**Hand-over after the customer visit: vacuum gauge for small process chambers**

The customer builds small coating and heat-treatment chambers. They need a hot-cathode ionization gauge module, with sensor and electronics in one unit that hangs on the chamber port. Their cabinets have no room for a separate controller.

**Volume and cost:** 3,000 a year, at a factory cost of no more than 450 US dollars.

**Port:** KF25 to ISO 2861, 40 mm flange, closed with clamps from their own stock, 16 mm wide.

**Room:** neighbouring ports are close. No more than 80 x 80 mm across, and 120 mm from the seal face to the back, cable plug not counted. No more than 500 g, because the port carries it.

**Range:** 2e-9 to 5e-2 mbar.

**Cable:** their harness stays. It ends in a nine-way female D plug with 4-40 screws 25 mm apart, and carries 24 V DC, RS-485 and one set-point contact. The contact switches a 24 V, 0.8 A valve. The module may draw 15 W.

**Surroundings:** rooms at 0 to 40 °C. Chambers are baked at up to 180 °C with the port closed by the sensing part, so that part has to stand the bake. The gas can hold traces of chlorine and fluorine compounds.

**Handling:** units get knocked on the bench and when chambers are moved. Allow for 50 g in any direction. A knock must not let air into the chamber; they have lost a batch that way.

**Service:** one burnt-out cathode must not end a run. When the sensing part is worn out, their technician replaces it on site with a screwdriver and keeps the electronics.

## Design

**What 2e-9 mbar and a 50 g knock ask for**

I take a sensitivity of 15 per mbar as an estimate, still to be tested. With 4 mA of emission, 2e-9 mbar gives 4e-3 x 15 x 2e-9 = 120 pA. At 5e-2 mbar I drop the emission to 0.1 mA and get 75 µA. The smallest current rules the layout: a 1% error is 1.2 pA, so leakage from a 180 V grid must meet 180 / 1.2e-12 = 1.5e14 ohm.

The knock sets the structure. At an estimated 433 g, 50 g is 0.433 x 9.81 x 50 = 212 N, with the clamp as the only support.

**Boards across the axis, behind the tube**

The electronics need three boards 59 mm square. As one square board they would measure 102 mm, over the 80 mm limit. Two boards of 59 x 75 mm could lie lengthwise beside the tube, with 21 mm between tube and case wall on each side. But they give less area than the three, and the collector's picoamps would need a loose lead from the tube's end to a board. I stack the boards across the axis, so that the six tube pins plug straight into a socket on the nearest one. The tube reaches back into the case, which protects it.

The gauge board has a bare guard ring round the collector's copper. The power board, with its converters, is 12 mm further back, and the control board sits at the rear plate.

**A tube that cannot shatter**

A glass envelope is cheap, but a knock can break it and flood the chamber. I use 304L tube, 20 mm outside with a 1 mm wall, turned to 0.6 mm at the welded ends. One bar outside stresses that thin end to 0.1 x 9.8 / 0.6 = 1.6 MPa.

In the vacuum wall, only the six alumina insulators remain brittle. They are brazed into a 4 mm Kovar header, because Kovar's expansion is close to alumina's and stainless steel's is more than double. The header meets the envelope at a lip 0.6 thick and 3 high, which keeps the weld's heat away from the ceramics.

**Electrodes: open, thin, and 1 mm apart**

The grid is a helix of 0.2 mm tantalum wire, 11 mm in diameter, with 18 turns at 1.5 mm pitch, so 87% of it is open to electrons. Two 1 mm posts carry it, and a cap at each end holds the ions in. The grid runs at 180 V and the filament at 30 V; for degassing, the grid rises to about 237 V.

Two tungsten collectors stand inside, each 1.0 mm clear of a post. A thin collector catches fewer soft X-rays, which set the lower limit, but it also bends. At 0.3 mm diameter and 29.5 mm free length it moves 0.008 mm per g and would touch its post at about 125 g. At 0.1 mm it would touch at 14 g.

**Two hairpins for one burn-out**

Coated iridium survives air better, but halogen traces attack the coating, so I choose plain tungsten. Each filament has 22 mm of free 0.1 mm wire, a surface of 6.9 mm². Four milliamps from it is 58 mA/cm², which tungsten gives at roughly 2,050 °C. Heating takes about 1.4 A x 2.5 V = 3.5 W. There are two filaments on three pins, and a relay selects the spare.

A foil shield above the header keeps evaporated metal off most of the insulator surface. Rings 1 mm wide stay open round the live pins.

**One turned flange as port and backbone**

The flange is 304L, turned from bar at this volume, with seal face, recess and cone cut in one chucking. Its seal face stands 20.3 mm from the front plate. Behind that face 7.3 mm is free before the collar; a 16 mm clamp needs 8 - 3.9/2 = 6.05 mm. The neck is the usual 28 mm. At 31 mm it would need a clamp with a 32 mm bore, and 28 mm still leaves 2.3 mm of wall at its thinnest. The collar takes four M3 screws in blind holes on the air side, so no thread can leak.

The seal is an aluminium ring with a centring lip and a sealing edge on each side. An FKM ring serves only to 1e-8 mbar, five times the 2e-9 asked for, and would miss the 180 °C bake. The aluminium edges seal only once, so every spare tube comes with a new ring.

The module's weight goes from case to front plate to collar, and the pins carry none of it. With the 212 N taken 40 mm behind the plate, two case screws pull 212 x 40 / 55.8 = 152 N together. Their lever to the collar screws is 17.6 mm. Across the 47.5 mm left between the holes, the 2 mm plate sees 6 x 152 x 17.6 / (47.5 x 2²) = 84 MPa on average. A sudden knock can double that to 168 MPa, against a yield of about 240 MPa for 6061-T6. The peaks at the holes still have to be worked out.

**Case: extruded, because of the 450 dollars**

Milling the case from solid would start with nearly 1 kg of aluminium and leave about 140 g. An extruded 6063 profile gives walls, ribs and screw ports together; it is then sawn, faced, tapped and powder coated. The ends are masked so that the plates ground it. A steel case of the same shape would add about 270 g and break the mass limit.

The profile is 66 x 71 mm with a 1.8 mm wall. Twelve ribs, each 2.5 mm high, add about 4,700 mm² for cooling, a quarter more than plain sides. The end plates are laser-cut sheet for the same cost reason. Their corners have a radius of 7 mm and stand 0.5 mm proud of the case. That leaves 1.8 mm of metal outside the screw holes, so the lock washers lie wholly on the plate. At 9.1 mm, which follows the case, it would be 0.9 mm. Grid, posts, collectors and filaments are wire; caps, bridge, shield and screen are laser-cut foil. None of these needs a blanking die.

**Plugging in a new tube without bending pins**

Four front screws release the tube together with its plate. A steel guard with a flared mouth surrounds the pins. It meets the PTFE socket and its key 10.7 mm before home. The case screws reach only 6.9 mm and the pins enter at 4.1 mm. A tube turned the wrong way therefore stops on the key, where no screw can draw it in.

**Bought parts**

These are the aluminium seal ring, screws, lock washers, standoffs, the DE-9 connector with jack screws, board connectors, socket contacts and the status lamp with its spacer. The converters, relays and other small parts on the boards are bought too, and so is the loose diode for the valve, but the program does not draw them.

**Order of assembly**

1. Braze insulators and pins into the header and leak test.
2. Weld on the bridge, collectors and shield, then the finished grid, then the filaments.
3. Weld the envelope into the flange, insert the electrodes, and weld header, guard and screen. Leak test and bake.
4. Screw the front plate to the collar.
5. Fit the earth screw to the rear plate and build the board stack on it, slide the case over the stack and leave the rear screws slack.
6. Plug in the tube, which centres the socket, then tighten both ends. Calibrate and add the seal.

**Check against the brief**

- **Across, 80 x 80:** met, 71 x 66 mm.
- **Length, 120:** met, 106.4 mm from seal face to jack screws.
- **Mass, 500 g:** to be tested. I estimate 433 g with the seal, but the small parts on the boards are not drawn, so a finished unit must be weighed.
- **KF25 port, stock clamps:** to be tested. Face, recess and cone are to the standard, and the 28 mm neck fits the usual clamps. But a metal seal needs more clamping force than FKM, so before release it has to be leak tested in the customer's clamps, also after a bake followed by a 50 g knock.
- **Range:** to be tested. The aluminium seal has no rubber to give off gas, so the 1e-8 mbar limit of an FKM ring doesn't apply.
- **Bake at 180 °C:** to be tested. With electronics and front plate taken off, the tube is designed for 200 °C. The aluminium seal softens with heat, so its tightness after the bake is part of the clamp test above.
- **Harness:** the connector is met, DE-9 male with 4-40 jack screws at 25 mm. The pin assignment isn't shown; the customer must give us theirs before the control board is laid out.
- **Contact, 0.8 A:** to be tested. The relay is rated 1 A at 30 V DC, but a valve coil is an inductive load and needs a diode across it. The diode comes in the box, and the manual shows its place at the valve.
- **Power, 15 W:** to be tested. The design allows 24 V x 0.5 A = 12 W.
- **0 to 40 °C:** to be tested. I estimate 70 °C air round the boards; the relays are rated to 85 °C.
- **50 g and no air leak:** to be tested. At 50 g a collector moves 50 x 0.008 = 0.4 mm, and a sudden knock can double that to 0.8 mm of the 1.0 mm gap. The grid sways too, so the joint movement has to be worked out before release, and the gap widened if they can touch.
- **Halogen traces:** tungsten tolerates them, but chlorine can attack the aluminium seal; the life of both is to be tested.
- **One burn-out:** met by the spare filament. Hot tungsten still burns if air rushes in, so the controller cuts the supplies above the upper pressure.
- **Replacement on site:** the exchange itself is met, with four screws. The electronics were calibrated with the old tube, so accuracy with a new one is to be tested.
- **450 dollars:** not costed. The extruded case, sheet plates and wire electrodes serve it, but parts and labour must be priced at 3,000 a year before release.

One more weak spot remains, the earthing. With up to 237 V inside, a metal clamp alone would earth the case only by way of the flange, the front plate and their screws. The rear plate therefore has an M3 earth screw for a strap to the earthed chamber. The manual must demand both the strap and a metal clamp, and before release the path from rear plate to flange has to be measured, also after a knock.

design.py (build123d, millimetres) builds the pieces and their assembly, and ends with product, the parts list, where each made piece names the folder of its shop programs. Its other words: bodies: what moves as one, the first standing still; joins: how the copies of a body hold; joints: a tree, each at 0 in the pose drawn; loose: taken away before the rest moves; order: each copy with the way it comes from, and how far; show: about six seconds of the product at work; yearly: how many are made in a year; spec: the ratings, loads, sizes and flows of such a product.

FILE: design.py
"""Hot-cathode ionization gauge module: a Bayard-Alpert tube on a KF25 flange, plugged into its electronics."""
from math import cos, dist, radians, sin, sqrt, tan

from build123d import *


# Case and end plates. Each piece is built with z along the tube, toward the flange, and y up.
CASE_L, CASE_H, CASE_W, CASE_R = 77.8, 66, 71, 9.5
RIBS, RIB_W, RIB_PITCH, DIE_R = 6, 5.6, 8.3, 0.4
WALL = 1.8
PORT_PITCH = 55.8
PORT_D, PORT_BOSS, BOSS_SHIFT, PORT_SLIT = 2.7, 6.6, 0.4, 1.4  # open screw ports
PORT_THREAD, PORT_LEAD, PORT_DEPTH = 3.5, 25.4 / 32, 10  # 6-32 UNC
NOTCH_W, NOTCH_L = 1.6, 1.2  # index notch in the case
PLATE_T, FRONT_T = 1.5, 2
PLATE_INSET, PLATE_R, EAR_H, INDEX_D = 0.4, 7, 45, 3  # the plates' corners stand proud of the case, to carry the washers
PLATE_HOLE, M3_CLEAR = 3.9, 3.4
HEAD_D, HEAD_H, WASHER_D, WASHER_T = 6.7, 2.5, 7.3, 0.6
SCREW_L, M3_WASHER_D, M3_WASHER_T = 9.5, 6, 0.4

# Flange: face, cone and centring lip are KF25 to ISO 2861; the neck is the usual 28, for stock clamps
KF_D, KF_RIM, KF_CONE, KF_RECESS, KF_DEPTH = 40, 3, 15, 26.2, 2.5
FLANGE_L, COLLAR_D, COLLAR_L, NECK_D, RIM_R, BREAK = 20.3, 39.4, 13, 28, 0.8, 0.3
CONE_Z = FLANGE_L - KF_RIM - (KF_D - NECK_D) / 2 * tan(radians(KF_CONE))
SPIGOT_D, SPIGOT_L, RELIEF_D, SEAT_L, WELD_LIP, SCREEN_STEP = 25.8, 1.3, 23, 4, 1.5, 0.4
SEAT_Z, SCREEN_Z = FLANGE_L - KF_DEPTH - WELD_LIP, FLANGE_L - KF_DEPTH - SCREEN_STEP
RELIEF_Z = SEAT_Z - SEAT_L
COLLAR_PCD, COLLAR_ANGLES, COLLAR_TAP, COLLAR_DRILL = 32, (50, 130, 220, 320), 6, 8  # uneven, to fit one way
RING_LIP, RING_BORE, RING_H, RING_WEB, RING_EDGE, RING_RIM = 26, 24, 8, 3.9, 33, 37  # the web is measured over the sealing edges

# Tube. Heights count from the header's inner face.
TUBE_D, TUBE_BORE, TUBE_L, SLIP = 20, 18, 38.5, 0.1
END_D, END_BORE, END_L, WELD_FIT, EDGE = 19.6, 18.4, 5, 0.05, 0.1  # both ends are turned to size for welding
HEADER_T, HEADER_HOLE, BRAZE_GAP = 4, 3, 0.08  # metallising and nickel take up 0.035 of the gap
LIP_H, BEAD_D, BEAD_H = 3, 20.4, 0.8  # the thin lip keeps the weld from the ceramics; its bead centres the envelope
INSULATOR_L, INSULATOR_BORE, SHOULDER_D, SHOULDER_H = 7, 1.15, 3.6, 1.5
PIN_D, PIN_FOOT, SHORT_PIN_L, LONG_PIN_L, PIN_CHAMFER = 1, -11, 15, 21, 0.2
PIN_COLLAR_D, PIN_COLLAR_T = 2.2, 0.4  # brazed to the insulator's ground end; the bore is only clearance
GUARD_BORE, GUARD_L, GUARD_LAP, GUARD_WALL, FLARE_L, FLARE = 18.6, 17, 3, 0.8, 1, 0.7
FOIL, FOIL_R, TAB_W, LIVE_GAP = 0.3, 0.3, 2, 1
GRID_D, GRID_WIRE, GRID_PITCH, GRID_TURNS, GRID_Z = 11, 0.2, 1.5, 18, 11.3
POST_L, POST_LAP = 33, 3  # the posts are as thick as the pins, and lap them in the open above the shield
CAP_D, CAP_EYE, CAP_WEB, CAP_GAP = 12, 3.2, 0.5, 0.5
COLLECTOR_D, COLLECTOR_L = 0.3, 31  # rings at 220 Hz, and clears its post up to 120 g
BRIDGE_L, BRIDGE_H, BRIDGE_Z = 7, 1.5, 2.5
WIRE_D, FILAMENT_LAP = 0.1, 2.5
FILAMENT_FOOT, FILAMENT_LEAN, FILAMENT_R = 3, 8, 0.8  # 22 of free wire: 1.4 A at 2.5 V for 4 mA
FEED_R, FEED_ANGLE = 6.5, 38  # the three filament pins
SHIELD_D, SHIELD_Z, SHIELD_SLOT, LEG_X, LEG_ROOT, LEG_Y, FOOT_Y = 17, 5, 1.6, 2.2, 4.3, 5.2, 7.6
SCREEN_D, MESH_PITCH, MESH_HOLE = 21, 2, 1.6
PIN_TOP = PIN_FOOT + LONG_PIN_L
GRID_Y = PIN_D / 2 + FOIL + COLLECTOR_D / 2  # the grid stands off centre, away from the filaments
POST_X = (GRID_D - GRID_WIRE - PIN_D) / 2
COLLECTOR_X = POST_X - LIVE_GAP - (PIN_D + COLLECTOR_D) / 2
FILAMENT_SPAN = 2 * FEED_R * sin(radians(FEED_ANGLE / 2))
FILAMENT_Y = FEED_R * cos(radians(FEED_ANGLE / 2)) + (PIN_D + WIRE_D) / 2

# Socket. It guides the guard before the pins enter; a turned tube stops on the key, out of the case screws' reach.
SOCKET_H, SOCKET_LEAD, SOCKET_PLAY = 12, 0.5, 0.2  # warm PTFE takes up most of the play
KEY_W, KEY_TIP, KEY_ROOT, KEY_RELIEF, KEYWAY_L = 4, 11.3, 8.8, 2, 11.5
WASH_W, WASH_H = 5, 1  # channels through which flux is washed from the collector's pad and guard ring
CONTACT_HOLE, CONTACT_GRIP, CONTACT_BORE, CONTACT_DEPTH, FINGER_L = 1.8, 0.08, 1.4, 6.5, 1.5
SOCKET_D = GUARD_BORE - SOCKET_PLAY

# Electronics
BOARD_W, BOARD_T, BOARD_CORNER, BOARD_HOLE, LEAD_HOLE = 59, 1.6, 9, 3.2, 1
STACK_PITCH, CLINCH_D, CLINCH_L, STANDOFF_L, STANDOFF_AF, STUD_L = 43, 4.2, 8, 12, 5.5, 6
BUS_Y, BUS_PITCH, BUS_WAYS, BUS_PIN, BUS_OUT, BUS_H, TAIL_L = 25, 2.54, 8, 0.64, 6, 8.5, 3
DSUB_Y, DSUB_H, JACK_PITCH, JACK_HOLE, DSUB_PITCH, DSUB_ROWS = -19, 6, 25, 3.2, 2.77, 2.84  # DE-9 to IEC 60807-3
SHELL_W, SHELL_H, SHELL_R, SHELL_L, SHELL_T = 16.9, 8.4, 2.6, 5.9, 0.4  # inside of the DE-9 shell
JACK_THREAD, JACK_LEAD, JACK_L, JACK_H, JACK_AF = 2.8, 25.4 / 40, 6, 4.8, 4.75  # 4-40 UNC
LAMP_AT, LAMP_LIFT = (-23, 10), 4
EARTH_AT = (23, 10)  # earth screw, in a clinch standoff of its own; it touches the control board, so no copper may lie there

# Places along the product's x, from the case's rear end
CONTROL_X = CLINCH_L - PLATE_T
POWER_X = CONTROL_X + BOARD_T + STANDOFF_L
GAUGE_X = POWER_X + BOARD_T + STANDOFF_L
FRONT_X = CASE_L + FRONT_T
HEADER_X = FRONT_X + SEAT_Z - TUBE_L - LIP_H
RING_X = FRONT_X + FLANGE_L + RING_WEB / 2

UP, DOWN = (Align.CENTER, Align.CENTER, Align.MIN), (Align.CENTER, Align.CENTER, Align.MAX)


def polar(r, angle):
    return r * cos(radians(angle)), r * sin(radians(angle))


def square(pitch):
    return [(i * pitch / 2, j * pitch / 2) for i, j in ((1, 1), (-1, 1), (-1, -1), (1, -1))]


def bus_pins(y=0):
    return [((i - (BUS_WAYS - 1) / 2) * BUS_PITCH, y + j * BUS_PITCH / 2) for i in range(BUS_WAYS) for j in (-1, 1)]


PORTS, STACK = square(PORT_PITCH), square(STACK_PITCH)
COLLAR_HOLES = [polar(COLLAR_PCD / 2, a) for a in COLLAR_ANGLES]
GRID_PINS = [(s * (POST_X + PIN_D), GRID_Y) for s in (-1, 1)]
LONG_PINS = GRID_PINS + [polar(FEED_R, 270 + s * FEED_ANGLE) for s in (-1, 0, 1)]  # then spare filament, common, working filament
PINS = [(0, 0)] + LONG_PINS  # the collector's short pin is in the middle
JACKS = [(s * JACK_PITCH / 2, DSUB_Y) for s in (-1, 1)]
DSUB_PINS = [(i * DSUB_PITCH / 2, (-1) ** i * DSUB_ROWS / 2) for i in range(-4, 5)]


def case_section():
    with BuildSketch() as section:
        RectangleRounded(CASE_H, CASE_H, CASE_R)
        with GridLocations(0, RIB_PITCH, 1, RIBS):
            RectangleRounded(CASE_W, RIB_W, DIE_R)
        fillet([v for v in section.vertices() if round(abs(v.X), 1) == CASE_H / 2], DIE_R)  # rib roots
        RectangleRounded(CASE_H - 2 * WALL, CASE_H - 2 * WALL, CASE_R - WALL, mode=Mode.SUBTRACT)
        with PolarLocations(PORT_PITCH / sqrt(2), 4, 45):
            with Locations((-BOSS_SHIFT, 0)):
                Circle(PORT_BOSS / 2)
            Circle(PORT_D / 2, mode=Mode.SUBTRACT)
            Rectangle(PORT_BOSS, PORT_SLIT, align=(Align.MAX, Align.CENTER), mode=Mode.SUBTRACT)
        fillet([v for v in section.vertices() if any(dist(p, (v.X, v.Y)) < 0.6 * PORT_BOSS for p in PORTS)], DIE_R)
    return section.sketch


def make_case():
    with BuildPart() as case:
        extrude(case_section(), CASE_L)
        with Locations((0, 0, 0), (0, 0, CASE_L)), Locations(*PORTS):
            Cylinder(PORT_THREAD / 2, 2 * PORT_DEPTH, mode=Mode.SUBTRACT)
        with Locations((0, CASE_H / 2, CASE_L)):
            Box(NOTCH_W, 4 * WALL, NOTCH_L, align=DOWN, mode=Mode.SUBTRACT)
    return case.part


def plate_blank():
    with BuildSketch() as blank:
        RectangleRounded(CASE_H - 2 * PLATE_INSET, CASE_H - 2 * PLATE_INSET, PLATE_R)
        RectangleRounded(CASE_W - 2 * PLATE_INSET, EAR_H, DIE_R)  # ears over the rib ends
        with Locations(*PORTS):
            Circle(PLATE_HOLE / 2, mode=Mode.SUBTRACT)
    return blank.sketch


def d_shape(grow):
    with BuildSketch() as shape:
        Trapezoid(SHELL_W - 2 * SHELL_R, SHELL_H - 2 * SHELL_R, 80, rotation=180)
        offset(amount=SHELL_R + grow)
    return shape.sketch


def make_front_plate():
    with BuildPart() as plate:
        with BuildSketch():
            add(plate_blank())
            Circle(SPIGOT_D / 2 + SLIP, mode=Mode.SUBTRACT)
            with Locations(*COLLAR_HOLES):
                Circle(M3_CLEAR / 2, mode=Mode.SUBTRACT)
            with Locations((0, CASE_H / 2)):
                Circle(INDEX_D / 2, mode=Mode.SUBTRACT)  # lines up with the case's notch
        extrude(amount=FRONT_T)
    return plate.part


def make_rear_plate():
    with BuildPart() as plate:
        with BuildSketch():
            add(plate_blank())
            with Locations((0, DSUB_Y)):
                add(d_shape(2 * SHELL_T), mode=Mode.SUBTRACT)
            with Locations(*JACKS, LAMP_AT):
                Circle(JACK_HOLE / 2, mode=Mode.SUBTRACT)
            with Locations(*STACK, EARTH_AT):
                Circle(CLINCH_D / 2, mode=Mode.SUBTRACT)
        extrude(amount=PLATE_T)
    return plate.part


def make_flange():
    with BuildPart() as flange:
        with BuildSketch(Plane.XZ) as profile:
            Polygon((0, -SPIGOT_L), (SPIGOT_D / 2, -SPIGOT_L), (SPIGOT_D / 2, 0), (COLLAR_D / 2, 0),
                    (COLLAR_D / 2, COLLAR_L), (NECK_D / 2, COLLAR_L), (NECK_D / 2, CONE_Z),
                    (KF_D / 2, FLANGE_L - KF_RIM), (KF_D / 2, FLANGE_L), (0, FLANGE_L), align=None)
            chamfer(profile.vertices().group_by(Axis.X)[-2], BREAK)
            fillet(profile.vertices().group_by(Axis.X)[-1].sort_by(Axis.Y)[0], RIM_R)
        revolve(axis=Axis.Z)
        with Locations(Plane.XY.offset(FLANGE_L)):
            CounterBoreHole(END_BORE / 2, KF_RECESS / 2, KF_DEPTH)
            Hole(SCREEN_D / 2 + SLIP, KF_DEPTH + SCREEN_STEP)
        for d, z in ((END_D + WELD_FIT, SEAT_Z), (RELIEF_D, RELIEF_Z)):
            with Locations((0, 0, z)):
                Cylinder(d / 2, FLANGE_L, align=DOWN, mode=Mode.SUBTRACT)
        with Locations(*COLLAR_HOLES):
            Cylinder(3 / 2, COLLAR_TAP, align=UP, mode=Mode.SUBTRACT)  # M3
            Cylinder(2.5 / 2, COLLAR_DRILL, align=UP, mode=Mode.SUBTRACT)
    return flange.part


def sleeve(d, bore, length):
    with BuildPart() as tube:
        Cylinder(d / 2, length, align=UP)
        Hole(bore / 2)
    return tube.part


def rod(d, length, tip=0):
    with BuildPart() as wire:
        Cylinder(d / 2, length, align=UP)
        if tip:
            chamfer(wire.edges().filter_by(GeomType.CIRCLE), tip)
    return wire.part


def make_envelope():
    with BuildPart() as envelope:
        add(sleeve(END_D, END_BORE, TUBE_L))
        chamfer(envelope.edges().filter_by(GeomType.CIRCLE), EDGE)
        with Locations((0, 0, END_L)):
            add(sleeve(TUBE_D, TUBE_BORE, TUBE_L - 2 * END_L))
    return envelope.part


def make_header():
    seat, shoulder = (GUARD_BORE - WELD_FIT) / 2, GUARD_LAP - HEADER_T
    bead, top = LIP_H - BEAD_H / 2, LIP_H + BEAD_H / 2
    with BuildPart() as header:
        with BuildSketch(Plane.XZ):
            Polygon((0, -HEADER_T), (seat, -HEADER_T), (seat, shoulder), (END_D / 2, shoulder), (END_D / 2, bead),
                    (BEAD_D / 2, bead), (BEAD_D / 2, top), (0, top), align=None)
        revolve(axis=Axis.Z)
        chamfer(header.edges().group_by(Axis.Z)[0], BREAK)
        with Locations(Plane.XY.offset(top)):
            CounterBoreHole(END_BORE / 2, (END_D + WELD_FIT) / 2, BEAD_H / 2, top)
        with Locations(*PINS):
            Hole(HEADER_HOLE / 2)
    return header.part


def make_insulator(stock=0):
    """Its shoulder stands on the header at z = 0. Stock is left where it is ground."""
    with BuildPart() as insulator:
        with Locations((0, 0, -stock)):
            Cylinder(SHOULDER_D / 2, SHOULDER_H + 2 * stock, align=UP)
        Cylinder((HEADER_HOLE - BRAZE_GAP) / 2 + stock, INSULATOR_L - SHOULDER_H, align=DOWN)
        Hole(INSULATOR_BORE / 2)
    return insulator.part


def collar_pin(length):
    with BuildPart() as pin:
        add(rod(PIN_D, length, PIN_CHAMFER))
        with Locations((0, 0, SHOULDER_H - PIN_FOOT)):
            Cylinder(PIN_COLLAR_D / 2, PIN_COLLAR_T, align=UP)
    return pin.part


def make_short_pin():
    return collar_pin(SHORT_PIN_L)


def make_long_pin():
    return collar_pin(LONG_PIN_L)


def make_pin_guard():
    r = GUARD_BORE / 2
    inside = [(r, GUARD_L), (r, FLARE_L), (r + FLARE, 0)]
    with BuildPart() as guard:
        with BuildSketch(Plane.XZ) as profile:
            Polygon(*inside, *[(x + GUARD_WALL, z) for x, z in reversed(inside)], align=None)
            chamfer(profile.vertices().group_by(Axis.Y)[-1].sort_by(Axis.X)[0], 2 * EDGE)
        revolve(axis=Axis.Z)
        with BuildSketch(Plane.XZ):
            SlotCenterToCenter(2 * KEYWAY_L, KEY_W + SOCKET_PLAY, rotation=90)
        extrude(amount=-GUARD_BORE, mode=Mode.SUBTRACT)
    return guard.part


def make_grid_post():
    return rod(PIN_D, POST_L)


def make_grid():
    with BuildPart() as grid:
        with BuildLine():
            path = Helix(GRID_PITCH, GRID_PITCH * GRID_TURNS, GRID_D / 2)
        with BuildSketch(Plane(path @ 0, z_dir=path % 0)):
            Circle(GRID_WIRE / 2)
        sweep(is_frenet=True)
    return grid.part


def make_grid_cap():
    with BuildPart() as cap:
        with BuildSketch():
            Circle(CAP_D / 2)
            Circle(POST_X, mode=Mode.SUBTRACT)
            with PolarLocations(0, 2, 45, 180):
                Rectangle(GRID_D, CAP_WEB)
            Circle(CAP_EYE / 2 + CAP_WEB)
            Circle(CAP_EYE / 2, mode=Mode.SUBTRACT)
            with PolarLocations(POST_X, 2):
                Circle(PIN_D / 2, mode=Mode.SUBTRACT)  # seats for the posts
        extrude(amount=FOIL)
    return cap.part


def make_collector():
    return rod(COLLECTOR_D, COLLECTOR_L)


def make_collector_bridge():
    with BuildPart() as bridge:
        Box(BRIDGE_L, BRIDGE_H, FOIL, align=UP)
    return bridge.part


def make_filament():
    x = FILAMENT_SPAN / 2
    apex = FILAMENT_FOOT + x / tan(radians(FILAMENT_LEAN))
    with BuildPart() as filament:
        with BuildLine():
            FilletPolyline((-x, 0), (-x, FILAMENT_FOOT), (0, apex), (x, FILAMENT_FOOT), (x, 0), radius=FILAMENT_R)
        with BuildSketch(Plane.XZ), Locations((-x, 0)):
            Circle(WIRE_D / 2)
        sweep()
    return filament.part


def foil_tab(*middle):
    """A bent strip of foil, from its middle line in y and z."""
    with BuildPart() as tab:
        with BuildLine(Plane.YZ):
            FilletPolyline(*middle, radius=FOIL_R + FOIL / 2)
        with BuildSketch(Plane((0, *middle[0]), x_dir=(1, 0, 0), z_dir=(0, 1, 0))):
            Rectangle(TAB_W, FOIL)
        sweep()
    return tab.part


def shield_plate():
    with BuildSketch() as plate:
        Circle(SHIELD_D / 2)  # it shades all six insulators
        with Locations(*LONG_PINS):
            Circle(PIN_D / 2 + LIVE_GAP, mode=Mode.SUBTRACT)
        with Locations((0, GRID_Y)), PolarLocations((POST_X + COLLECTOR_X) / 2, 2):
            SlotCenterToCenter(POST_X - COLLECTOR_X, SHIELD_SLOT, mode=Mode.SUBTRACT)  # room for a collector
        with Locations((0, LEG_ROOT)):
            Rectangle(SHIELD_D, SHIELD_D, align=(Align.CENTER, Align.MIN), mode=Mode.SUBTRACT)
    return plate.sketch


def make_base_shield():
    z = SHIELD_Z + FOIL / 2
    with BuildPart() as shield:
        with BuildSketch(Plane.XY.offset(SHIELD_Z)):
            add(shield_plate())
        extrude(amount=FOIL)
        with GridLocations(2 * LEG_X, 0, 2, 1):
            add(foil_tab((LEG_ROOT, z), (LEG_Y, z), (LEG_Y, FOIL / 2), (FOOT_Y, FOIL / 2)))
    return shield.part


def make_port_screen():
    mesh = [Vector(i * sqrt(3) / 2, j + i % 2 / 2) * MESH_PITCH for i in range(-4, 5) for j in range(-4, 5)]
    with BuildPart() as screen:
        with BuildSketch():
            Circle(SCREEN_D / 2)
            with Locations(*[p for p in mesh if p.length < (END_BORE - MESH_PITCH) / 2]):
                RegularPolygon(MESH_HOLE / 2, 6, major_radius=False, mode=Mode.SUBTRACT)
        extrude(amount=FOIL)
    return screen.part


def socket_outline():
    with BuildSketch() as outline:
        Circle(SOCKET_D / 2)
        with Locations((0, KEY_ROOT + KEY_RELIEF)), GridLocations(KEY_W + 2 * KEY_RELIEF, 0, 2, 1):
            SlotCenterToCenter(2 * KEY_RELIEF, 2 * KEY_RELIEF, rotation=90, mode=Mode.SUBTRACT)  # room for the cutter
        Rectangle(KEY_W, KEY_TIP, align=(Align.CENTER, Align.MIN))
    return outline.sketch


def make_tube_socket():
    with BuildPart() as socket:
        extrude(socket_outline(), SOCKET_H)
        chamfer(socket.edges().group_by(Axis.Z)[-1], SOCKET_LEAD)
        with PolarLocations(0, 2, 0, 180):
            Box(2 * KEY_TIP, WASH_W, WASH_H, align=UP, mode=Mode.SUBTRACT)
        with Locations(*PINS):
            Hole(CONTACT_HOLE / 2)
    return socket.part


def circuit_board(leads):
    with BuildPart() as board:
        with BuildSketch() as outline:
            Rectangle(BOARD_W, BOARD_W)
            chamfer(outline.vertices(), BOARD_CORNER)
        extrude(amount=BOARD_T)
        with Locations(*STACK):
            Hole(BOARD_HOLE / 2)
        with Locations(*leads):
            Hole(LEAD_HOLE / 2)
    return board.part


def make_control_board():
    lamp = [(LAMP_AT[0] + s * BUS_PITCH / 2, LAMP_AT[1]) for s in (-1, 1)]
    return circuit_board(bus_pins(BUS_Y) + [(x, DSUB_Y + y) for x, y in DSUB_PINS] + lamp)


def make_power_board():
    return circuit_board(bus_pins(BUS_Y) + bus_pins(-BUS_Y))


def make_gauge_board():
    return circuit_board(bus_pins(-BUS_Y) + PINS)


# Bought parts
def make_centring_ring():
    """One piece: its lip centres it in both recesses, and an edge on each side seals."""
    with BuildPart() as ring:
        Cylinder(RING_LIP / 2, RING_H)
        chamfer(ring.edges().filter_by(GeomType.CIRCLE), BREAK)
        with BuildSketch(Plane.XZ):
            Polygon((RING_BORE / 2, -RING_WEB / 5), (RING_EDGE / 2, -RING_WEB / 2), (RING_RIM / 2, -RING_WEB / 5),
                    (RING_RIM / 2, RING_WEB / 5), (RING_EDGE / 2, RING_WEB / 2), (RING_BORE / 2, RING_WEB / 5), align=None)
        revolve(axis=Axis.Z)
        Hole(RING_BORE / 2)
    return ring.part


def pan_screw(d, length, head_d, head_h):
    with BuildPart() as screw:
        Cylinder(head_d / 2, head_h, align=UP)
        fillet(screw.edges().sort_by(Axis.Z)[-1], 0.7 * head_h)
        fillet(screw.edges().sort_by(Axis.Z)[0], 0.15 * head_h)
        Cylinder(d / 2, length, align=DOWN)
        chamfer(screw.edges().sort_by(Axis.Z)[0], d / 8)
        with BuildSketch(Plane.XY.offset(head_h)), PolarLocations(0, 2, 0, 180):
            Rectangle(d, d / 4)  # cross recess
        extrude(amount=-0.7 * head_h, mode=Mode.SUBTRACT)
    return screw.part


def make_case_screw():
    return pan_screw(PORT_THREAD, SCREW_L, HEAD_D, HEAD_H)


def make_inner_screw():
    return pan_screw(3, 6, 5.6, 2.4)


def toothed_washer(thread, d, thickness):
    with BuildPart() as washer:
        add(sleeve(d, thread + 2 * SLIP, thickness))
        with PolarLocations(thread / 2, 8):
            Box(thread / 2, 0.6, thickness, align=UP, mode=Mode.SUBTRACT)  # inside teeth, pressed flat
    return washer.part


def make_lock_washer():
    return toothed_washer(PORT_THREAD, WASHER_D, WASHER_T)


def make_inner_lock_washer():
    return toothed_washer(3, M3_WASHER_D, M3_WASHER_T)


def make_clinch_standoff():
    return sleeve(CLINCH_D, 3, CLINCH_L)  # without the head that sinks flush into the plate


def hex_post(flats, height, thread, lead, stud, depth):
    with BuildPart() as post:
        Cylinder(0.59 * flats, height, align=UP)
        chamfer(post.edges().filter_by(GeomType.CIRCLE), 0.08 * flats)
        with BuildSketch():
            RegularPolygon(flats / 2, 6, major_radius=False, rotation=30)
        extrude(amount=height, mode=Mode.INTERSECT)
        Cylinder(thread / 2 - 0.65 * lead, 1.5 * lead, align=DOWN)  # undercut
        with Locations((0, 0, -1.5 * lead)):
            Cylinder(thread / 2, stud - 1.5 * lead, align=DOWN)
        chamfer(post.edges().group_by(Axis.Z)[0], 0.6 * lead)
        with Locations((0, 0, height)):
            Hole(thread / 2, depth)
    return post.part


def make_standoff():
    return hex_post(STANDOFF_AF, STANDOFF_L, 3, 0.5, STUD_L, STUD_L)


def make_jack_screw():
    return hex_post(JACK_AF, JACK_H, JACK_THREAD, JACK_LEAD, JACK_L, JACK_H - 1)


def make_d_connector():
    """Its flange bears on the rear plate at z = 0; its body stands clear of the control board."""
    with BuildPart() as plug:
        with BuildSketch():
            RectangleRounded(30.8, 12.5, 1)
        extrude(amount=2 * SHELL_T)
        extrude(d_shape(SHELL_T), DSUB_H, dir=(0, 0, 1))
        extrude(d_shape(SHELL_T) - d_shape(0), SHELL_L, dir=(0, 0, -1))
        with GridLocations(JACK_PITCH, 0, 2, 1):
            Cylinder(JACK_AF / 2, DSUB_H, align=UP)
            Hole(JACK_THREAD / 2)
        with Locations(*DSUB_PINS):
            Cylinder(0.5, SHELL_L - SHELL_T, align=DOWN)
            Cylinder(0.3, CONTROL_X + TAIL_L, align=UP)
    return plug.part


def make_status_lamp():
    with BuildPart() as lamp:
        Cylinder(1.5, 5.2, align=UP)
        fillet(lamp.edges().sort_by(Axis.Z)[-1], 1.4)
        Cylinder(1.9, 1, align=UP)
        with GridLocations(BUS_PITCH, 0, 2, 1):
            Box(0.5, 0.5, LAMP_LIFT + TAIL_L, align=DOWN)
    return lamp.part


def make_lamp_spacer():
    return sleeve(6, 3.2, LAMP_LIFT)


def make_bus_header():
    with BuildPart() as header:
        Box(BUS_WAYS * BUS_PITCH, 2 * BUS_PITCH, BUS_PITCH, align=UP)
        with BuildSketch(Plane.XY.offset(-TAIL_L)), Locations(*bus_pins()):
            Rectangle(BUS_PIN, BUS_PIN)
        extrude(amount=TAIL_L + BUS_PITCH + BUS_OUT)
    return header.part


def make_bus_socket():
    with BuildPart() as socket:
        Box(BUS_WAYS * BUS_PITCH, 2 * BUS_PITCH, BUS_H, align=DOWN)
        with Locations(*bus_pins()):
            Box(BUS_PIN, BUS_PIN / 2, TAIL_L, align=UP)
        with BuildSketch(Plane.XY.offset(-BUS_H)), Locations(*bus_pins()):
            Rectangle(BUS_PIN, BUS_PIN)  # the springs, closed on the pins
        extrude(amount=BUS_OUT, mode=Mode.SUBTRACT)
    return socket.part


def make_socket_contact():
    with BuildPart() as contact:
        Cylinder((CONTACT_HOLE + CONTACT_GRIP) / 2, SOCKET_H, align=UP)  # plain, at its barb's diameter
        Cylinder(LEAD_HOLE / 2 - SLIP, TAIL_L, align=DOWN)
        with Locations((0, 0, SOCKET_H)):
            Cylinder(1.25, 0.4, align=UP)  # the rim holds the socket down
            Hole(CONTACT_BORE / 2, CONTACT_DEPTH)
        chamfer(contact.edges().group_by(Axis.Z)[-1].sort_by(SortBy.RADIUS)[0], BREAK)
        with Locations((0, 0, SOCKET_H)):  # the spring fingers, closed on the pin
            Cylinder(CONTACT_BORE / 2, FINGER_L, align=DOWN)
            Cone(PIN_D / 2, CONTACT_BORE / 2, FINGER_L, align=DOWN, mode=Mode.SUBTRACT)
    return contact.part


def at(x):
    """The plane across the module's axis at x."""
    return Plane((x, 0, CASE_H / 2), x_dir=(0, 1, 0), z_dir=(1, 0, 0)).location


if __name__ == "__main__":
    tube, over, upright = at(HEADER_X), Rot(180, 0, 0), Rot(90, 0, 0)
    corners = [at(-PLATE_T) * Pos(p) * over for p in PORTS] + [at(FRONT_X) * Pos(p) for p in PORTS]
    seats = [at(CASE_L) * Pos(p) * over for p in COLLAR_HOLES] + [at(GAUGE_X + BOARD_T) * Pos(p) for p in STACK]
    seats.append(at(-PLATE_T) * Pos(EARTH_AT) * over)
    cap_heights = GRID_Z - CAP_GAP - FOIL, GRID_Z + GRID_PITCH * GRID_TURNS + CAP_GAP
    collectors = [tube * Pos(s * COLLECTOR_X, GRID_Y, BRIDGE_Z) for s in (-1, 1)]
    hairpins = [tube * Rot(0, 0, s * FEED_ANGLE / 2) * Pos(0, -FILAMENT_Y, PIN_TOP - FILAMENT_LAP) for s in (-1, 1)]
    assembly = Compound(children=[
        at(0) * make_case(),  # Case-1
        at(-PLATE_T) * make_rear_plate(),  # Rear plate-1
        at(CASE_L) * make_front_plate(),  # Front plate-1
        *[c * make_lock_washer() for c in corners],  # Lock washer
        *[c * Pos(0, 0, WASHER_T) * make_case_screw() for c in corners],  # Case screw
        at(FRONT_X) * make_flange(),  # Flange-1
        *[s * make_inner_lock_washer() for s in seats],  # Inner lock washer
        *[s * Pos(0, 0, M3_WASHER_T) * make_inner_screw() for s in seats],  # Inner screw
        at(RING_X) * make_centring_ring(),  # Centring ring-1
        tube * Pos(0, 0, LIP_H) * make_envelope(),  # Envelope-1
        tube * make_header(),  # Header-1
        *[tube * Pos(p) * make_insulator() for p in PINS],  # Insulator
        tube * Pos(0, 0, PIN_FOOT) * make_short_pin(),  # Short pin-1
        *[tube * Pos(*p, PIN_FOOT) * make_long_pin() for p in LONG_PINS],  # Long pin
        tube * Pos(0, 0, GUARD_LAP - HEADER_T - GUARD_L) * make_pin_guard(),  # Pin guard-1
        tube * Pos(0, PIN_D / 2 + FOIL, BRIDGE_Z + BRIDGE_H / 2) * upright * make_collector_bridge(),  # Collector bridge-1
        *[c * make_collector() for c in collectors],  # Collector
        tube * make_base_shield(),  # Base shield-1
        *[tube * Pos(s * POST_X, GRID_Y, PIN_TOP - POST_LAP) * make_grid_post() for s in (-1, 1)],  # Grid post
        tube * Pos(0, GRID_Y, GRID_Z) * make_grid(),  # Grid-1
        *[tube * Pos(0, GRID_Y, z) * make_grid_cap() for z in cap_heights],  # Grid cap
        *[h * upright * make_filament() for h in hairpins],  # Filament
        at(FRONT_X + SCREEN_Z) * make_port_screen(),  # Port screen-1
        *[at(-PLATE_T) * Pos(p) * make_clinch_standoff() for p in STACK + [EARTH_AT]],  # Clinch standoff
        *[at(x + BOARD_T) * Pos(p) * make_standoff() for x in (CONTROL_X, POWER_X) for p in STACK],  # Standoff
        at(CONTROL_X) * make_control_board(),  # Control board-1
        at(POWER_X) * make_power_board(),  # Power board-1
        at(GAUGE_X) * make_gauge_board(),  # Gauge board-1
        at(0) * Pos(0, DSUB_Y) * make_d_connector(),  # D connector-1
        *[at(-PLATE_T) * Pos(p) * over * make_jack_screw() for p in JACKS],  # Jack screw
        at(CONTROL_X - LAMP_LIFT) * Pos(LAMP_AT) * over * make_status_lamp(),  # Status lamp-1
        at(CONTROL_X - LAMP_LIFT) * Pos(LAMP_AT) * make_lamp_spacer(),  # Lamp spacer-1
        *[at(x + BOARD_T) * Pos(0, y) * make_bus_header() for x, y in ((CONTROL_X, BUS_Y), (POWER_X, -BUS_Y))],  # Bus header
        *[at(x) * Pos(0, y) * make_bus_socket() for x, y in ((POWER_X, BUS_Y), (GAUGE_X, -BUS_Y))],  # Bus socket
        at(GAUGE_X + BOARD_T) * make_tube_socket(),  # Tube socket-1
        *[at(GAUGE_X + BOARD_T) * Pos(p) * make_socket_contact() for p in PINS],  # Socket contact
    ])


def copies(name, last, first=1):
    return [f"{name}-{n}" for n in range(first, last + 1)]


def thread(male, d, pitch, start, end):
    return {"male": male, "d": d, "pitch": pitch, "from": [0, 0, start], "to": [0, 0, end]}


def put(names, way, travel):
    return {"put": names, "from": way, "travel": travel}


FRONT, REAR, BELOW = [1, 0, 0], [-1, 0, 0], [0, 0, -1]
STEEL, KOVAR = "stainless steel 304L", "nickel alloy Kovar"
ALL_PINS = ["Short pin-1", *copies("Long pin", 5)]
SEAL = ["Centring ring-1"]
MADE = {
    "Case": ("aluminium 6063-T6", "#12378c paint"),
    "Front plate": ("aluminium 6061-T6", "aluminium"), "Rear plate": ("aluminium 5052-H32", "aluminium"),
    "Flange": (STEEL, "polished stainless"),
    "Envelope": (STEEL, "stainless"), "Pin guard": (STEEL, "stainless"),
    "Header": (KOVAR, "nickel"), "Short pin": (KOVAR, "nickel"), "Long pin": (KOVAR, "nickel"),
    "Insulator": ("ceramic Al2O3", "white ceramic"),
    "Grid": ("tantalum", "tantalum"), "Grid post": ("tantalum", "tantalum"), "Grid cap": ("tantalum", "tantalum"),
    "Collector": ("tungsten", "tungsten"), "Filament": ("tungsten", "tungsten"),
    "Collector bridge": (STEEL, "stainless"), "Base shield": (STEEL, "stainless"), "Port screen": (STEEL, "stainless"),
    "Tube socket": ("PTFE", "white plastic"),
    "Control board": ("FR4", "green"), "Power board": ("FR4", "green"), "Gauge board": ("FR4", "green"),
}

product = {
    "name": "Hot-cathode ionization vacuum gauge module",
    "yearly": 3000,
    "pieces": {
        **{name: {"folder": name.lower().replace(" ", "_"), "material": material, "finish": finish}
           for name, (material, finish) in MADE.items()},
        "Centring ring": {"bought": "centering ring KF25 with metal sealing edges, one piece, aluminium, unclamped",
                          "material": "aluminium 5052-H32", "finish": "aluminium", "grams": 5.9},
        "Case screw": {"bought": "pan head screw 6-32 x 3/8, cross recess", "material": "steel", "finish": "zinc steel",
                       "grams": 1.1, "threads": [thread(True, PORT_THREAD, PORT_LEAD, 0, -SCREW_L)]},
        "Lock washer": {"bought": "internal tooth lock washer No. 6", "material": "spring steel", "finish": "zinc steel", "grams": 0.1},
        "Inner screw": {"bought": "ISO7045 M3x6"},
        "Inner lock washer": {"bought": "internal tooth lock washer M3, DIN 6797 J", "material": "spring steel", "finish": "zinc steel",
                              "grams": 0.05},
        "Clinch standoff": {"bought": "STANDOFF M3x8"},
        "Standoff": {"bought": "male-female hexagon standoff M3 x 12 + 6, 5.5 across flats, brass, thread lock", "material": "brass",
                     "finish": "brass", "grams": 2.67,
                     "threads": [thread(True, 3, 0.5, -0.75, -STUD_L), thread(False, 3, 0.5, STANDOFF_L, STANDOFF_L - STUD_L)]},
        "D connector": {"bought": "D-sub connector DE-9 male, straight board pins, 4-40 inserts, 5 A", "material": "steel",
                        "finish": "tin", "grams": 7,
                        "threads": [{"male": False, "d": JACK_THREAD, "pitch": JACK_LEAD, "from": [x, 0, 0], "to": [x, 0, DSUB_H]}
                                    for x, _ in JACKS]},
        "Jack screw": {"bought": "D-sub jack screw 4-40, thread lock", "material": "steel", "finish": "nickel", "grams": 0.8,
                       "threads": [thread(True, JACK_THREAD, JACK_LEAD, -1.5 * JACK_LEAD, -JACK_L),
                                   thread(False, JACK_THREAD, JACK_LEAD, JACK_H, 1)]},
        "Status lamp": {"bought": "green LED 3 mm, 20 mA, leads cut to 7", "material": "epoxy", "finish": "green plastic", "grams": 0.1},
        "Lamp spacer": {"bought": "round spacer M3 x 4, bore 3.2, outside 6, nylon", "material": "PA6", "finish": "white plastic", "grams": 0.1},
        "Bus header": {"bought": "board-to-board pin strip 2x8, 2.54 mm, 3 A", "material": "PBT-GF30", "finish": "black plastic", "grams": 1},
        "Bus socket": {"bought": "board-to-board socket strip 2x8, 2.54 mm, 3 A", "material": "PBT-GF30", "finish": "black plastic", "grams": 0.7},
        "Socket contact": {"bought": "barbed pin receptacle for 1.0 mm pins, solder tail, 8 A", "material": "brass", "finish": "gold", "grams": 0.2},
    },
    "bodies": {"module": [], "seal": SEAL},
    "joints": [{"name": "seal", "type": "slide", "on": "module", "moves": "seal", "at": [RING_X, 0, CASE_H / 2],
                "axis": FRONT, "range": [0, 15], "loose": True}],
    "joins": [
        # copper-silver eutectic on nickel, in a vacuum furnace; each piece stands on its shoulder
        *[[i, other, "braze"] for i, pin in zip(copies("Insulator", 6), ALL_PINS) for other in ("Header-1", pin)],
        # Laser seams: the flange's from inside; the header's melts bead and wall right through, and leaves no crevice.
        # A jig lines the pins up with the collar's holes and the guard's keyway.
        ["Envelope-1", "Flange-1", "weld"], ["Header-1", "Envelope-1", "weld"],
        # single pulsed-laser spots in a jig that sets the electrodes' gaps, no seams
        ["Pin guard-1", "Header-1", "weld"], ["Port screen-1", "Flange-1", "weld"], ["Base shield-1", "Header-1", "weld"],
        *[["Collector bridge-1", other, "weld"] for other in ("Short pin-1", *copies("Collector", 2))],
        *[[f"Grid post-{n}", other, "weld"] for n in (1, 2) for other in (f"Long pin-{n}", "Grid-1", *copies("Grid cap", 2))],
        *[[f"Filament-{n}", pin, "weld"] for n in (1, 2) for pin in copies("Long pin", n + 3, n + 2)],
        *[[c, "Rear plate-1", "press"] for c in copies("Clinch standoff", 5)],
        *[[c, "Tube socket-1", "press"] for c in copies("Socket contact", 6)],
        *[[c, "Control board-1", "solder"] for c in ("D connector-1", "Status lamp-1", "Bus header-1")],
        *[[c, "Power board-1", "solder"] for c in ("Bus socket-1", "Bus header-2")],
        *[[c, "Gauge board-1", "solder"] for c in ("Bus socket-2", *copies("Socket contact", 6))],
    ],
    "order": [
        {"group": "feedthrough", "steps": [{"put": ["Header-1"]}, put(copies("Insulator", 6), FRONT, 10), put(ALL_PINS, FRONT, 20)]},
        {"group": "anode", "steps": [{"put": ["Grid-1"]}, put(copies("Grid post", 2), REAR, 40),
                                     put(["Grid cap-1"], REAR, 10), put(["Grid cap-2"], FRONT, 10)]},
        {"group": "electrodes", "steps": [
            {"put": ["@feedthrough"]}, put(["Collector bridge-1"], FRONT, 15), put(copies("Collector", 2), FRONT, 15),
            put(["Base shield-1"], FRONT, 40), put(["@anode"], FRONT, 40), put(["Filament-1"], BELOW, 10), put(["Filament-2"], BELOW, 10)]},
        {"group": "gauge", "steps": [
            {"put": ["Flange-1"]}, put(["Envelope-1"], REAR, 25), put(["@electrodes"], REAR, 45),
            put(["Pin guard-1"], REAR, 15), put(["Port screen-1"], FRONT, 15),
            put(["Front plate-1"], REAR, 50), put(copies("Inner lock washer", 4), REAR, 50), put(copies("Inner screw", 4), REAR, 50)]},
        {"group": "control", "steps": [{"put": ["Control board-1"]}, put(["Lamp spacer-1"], REAR, 10), put(["Status lamp-1"], REAR, 10),
                                       put(["Bus header-1"], FRONT, 10)]},
        {"group": "power", "steps": [{"put": ["Power board-1"]}, put(["Bus socket-1"], REAR, 10), put(["Bus header-2"], FRONT, 10)]},
        {"group": "socket", "steps": [{"put": ["Tube socket-1"]}, put(copies("Socket contact", 6), FRONT, 15)]},
        {"group": "electrometer", "steps": [{"put": ["Gauge board-1"]}, put(["@socket"], FRONT, 10), put(["Bus socket-2"], REAR, 10)]},
        {"put": ["Rear plate-1"]}, put(copies("Clinch standoff", 5), REAR, 12),
        put(["Inner lock washer-9"], REAR, 10), put(["Inner screw-9"], REAR, 15),  # the earth screw
        # The D connector's pins are soldered last, when it and the board are both screwed down
        put(["D connector-1"], FRONT, 10), put(copies("Jack screw", 2), REAR, 12),
        put(["@control"], FRONT, 20), put(copies("Standoff", 4), FRONT, 20),
        put(["@power"], FRONT, 15), put(copies("Standoff", 8, 5), FRONT, 20),
        put(["@electrometer"], FRONT, 15), put(copies("Inner lock washer", 8, 5), FRONT, 20), put(copies("Inner screw", 8, 5), FRONT, 20),
        # The rear screws stay slack until the pin guard has centred the socket
        put(["Case-1"], FRONT, 50), put(copies("Lock washer", 4), REAR, 10), put(copies("Case screw", 4), REAR, 15),
        put(["@gauge"], FRONT, 50), put(copies("Lock washer", 8, 5), FRONT, 25), put(copies("Case screw", 8, 5), FRONT, 35),
        put(SEAL, FRONT, 10),
    ],
    "show": [{"move": {"seal": 15}, "seconds": 1.5}, {"move": {"seal": 0}, "seconds": 1.5}, {"light": True, "seconds": 3}],
    "spec": {
        "mates": [["Flange-1", "KF25 flange", [FRONT_X + FLANGE_L, 0, CASE_H / 2], FRONT], ["Centring ring-1", "KF25 ring"],
                  ["D connector-1", "DE-9 male"]],
        # The vacuum wall; electrodes, shield and screen stand inside it
        "vacuum": ["Flange-1", "Envelope-1", "Header-1", *copies("Insulator", 6), *ALL_PINS, *SEAL],
        "mbar": 1.3e-9,
        "bake_c": 200,  # the tube, without electronics and front plate; the seal is to be tested at 180
        "range_c": [0, 40], "celsius": [-40, 70],  # at work, in store
        # Gas only diffuses from the port to the grid, and leaves the same way
        "flows": [{"of": "vacuum", "in": [FRONT_X + FLANGE_L - KF_DEPTH / 2, 0, CASE_H / 2], "out": [HEADER_X + 2 * GRID_Z, 0, CASE_H / 2]}],
        "loads": [{"in": "Envelope-1", "bar": 1}],  # the air presses from outside
        "volts": 24, "watts": 12,
        "ambient": 70,  # the air round the boards, in a room at 40
        "grams": 433,  # with the seal
    },
}
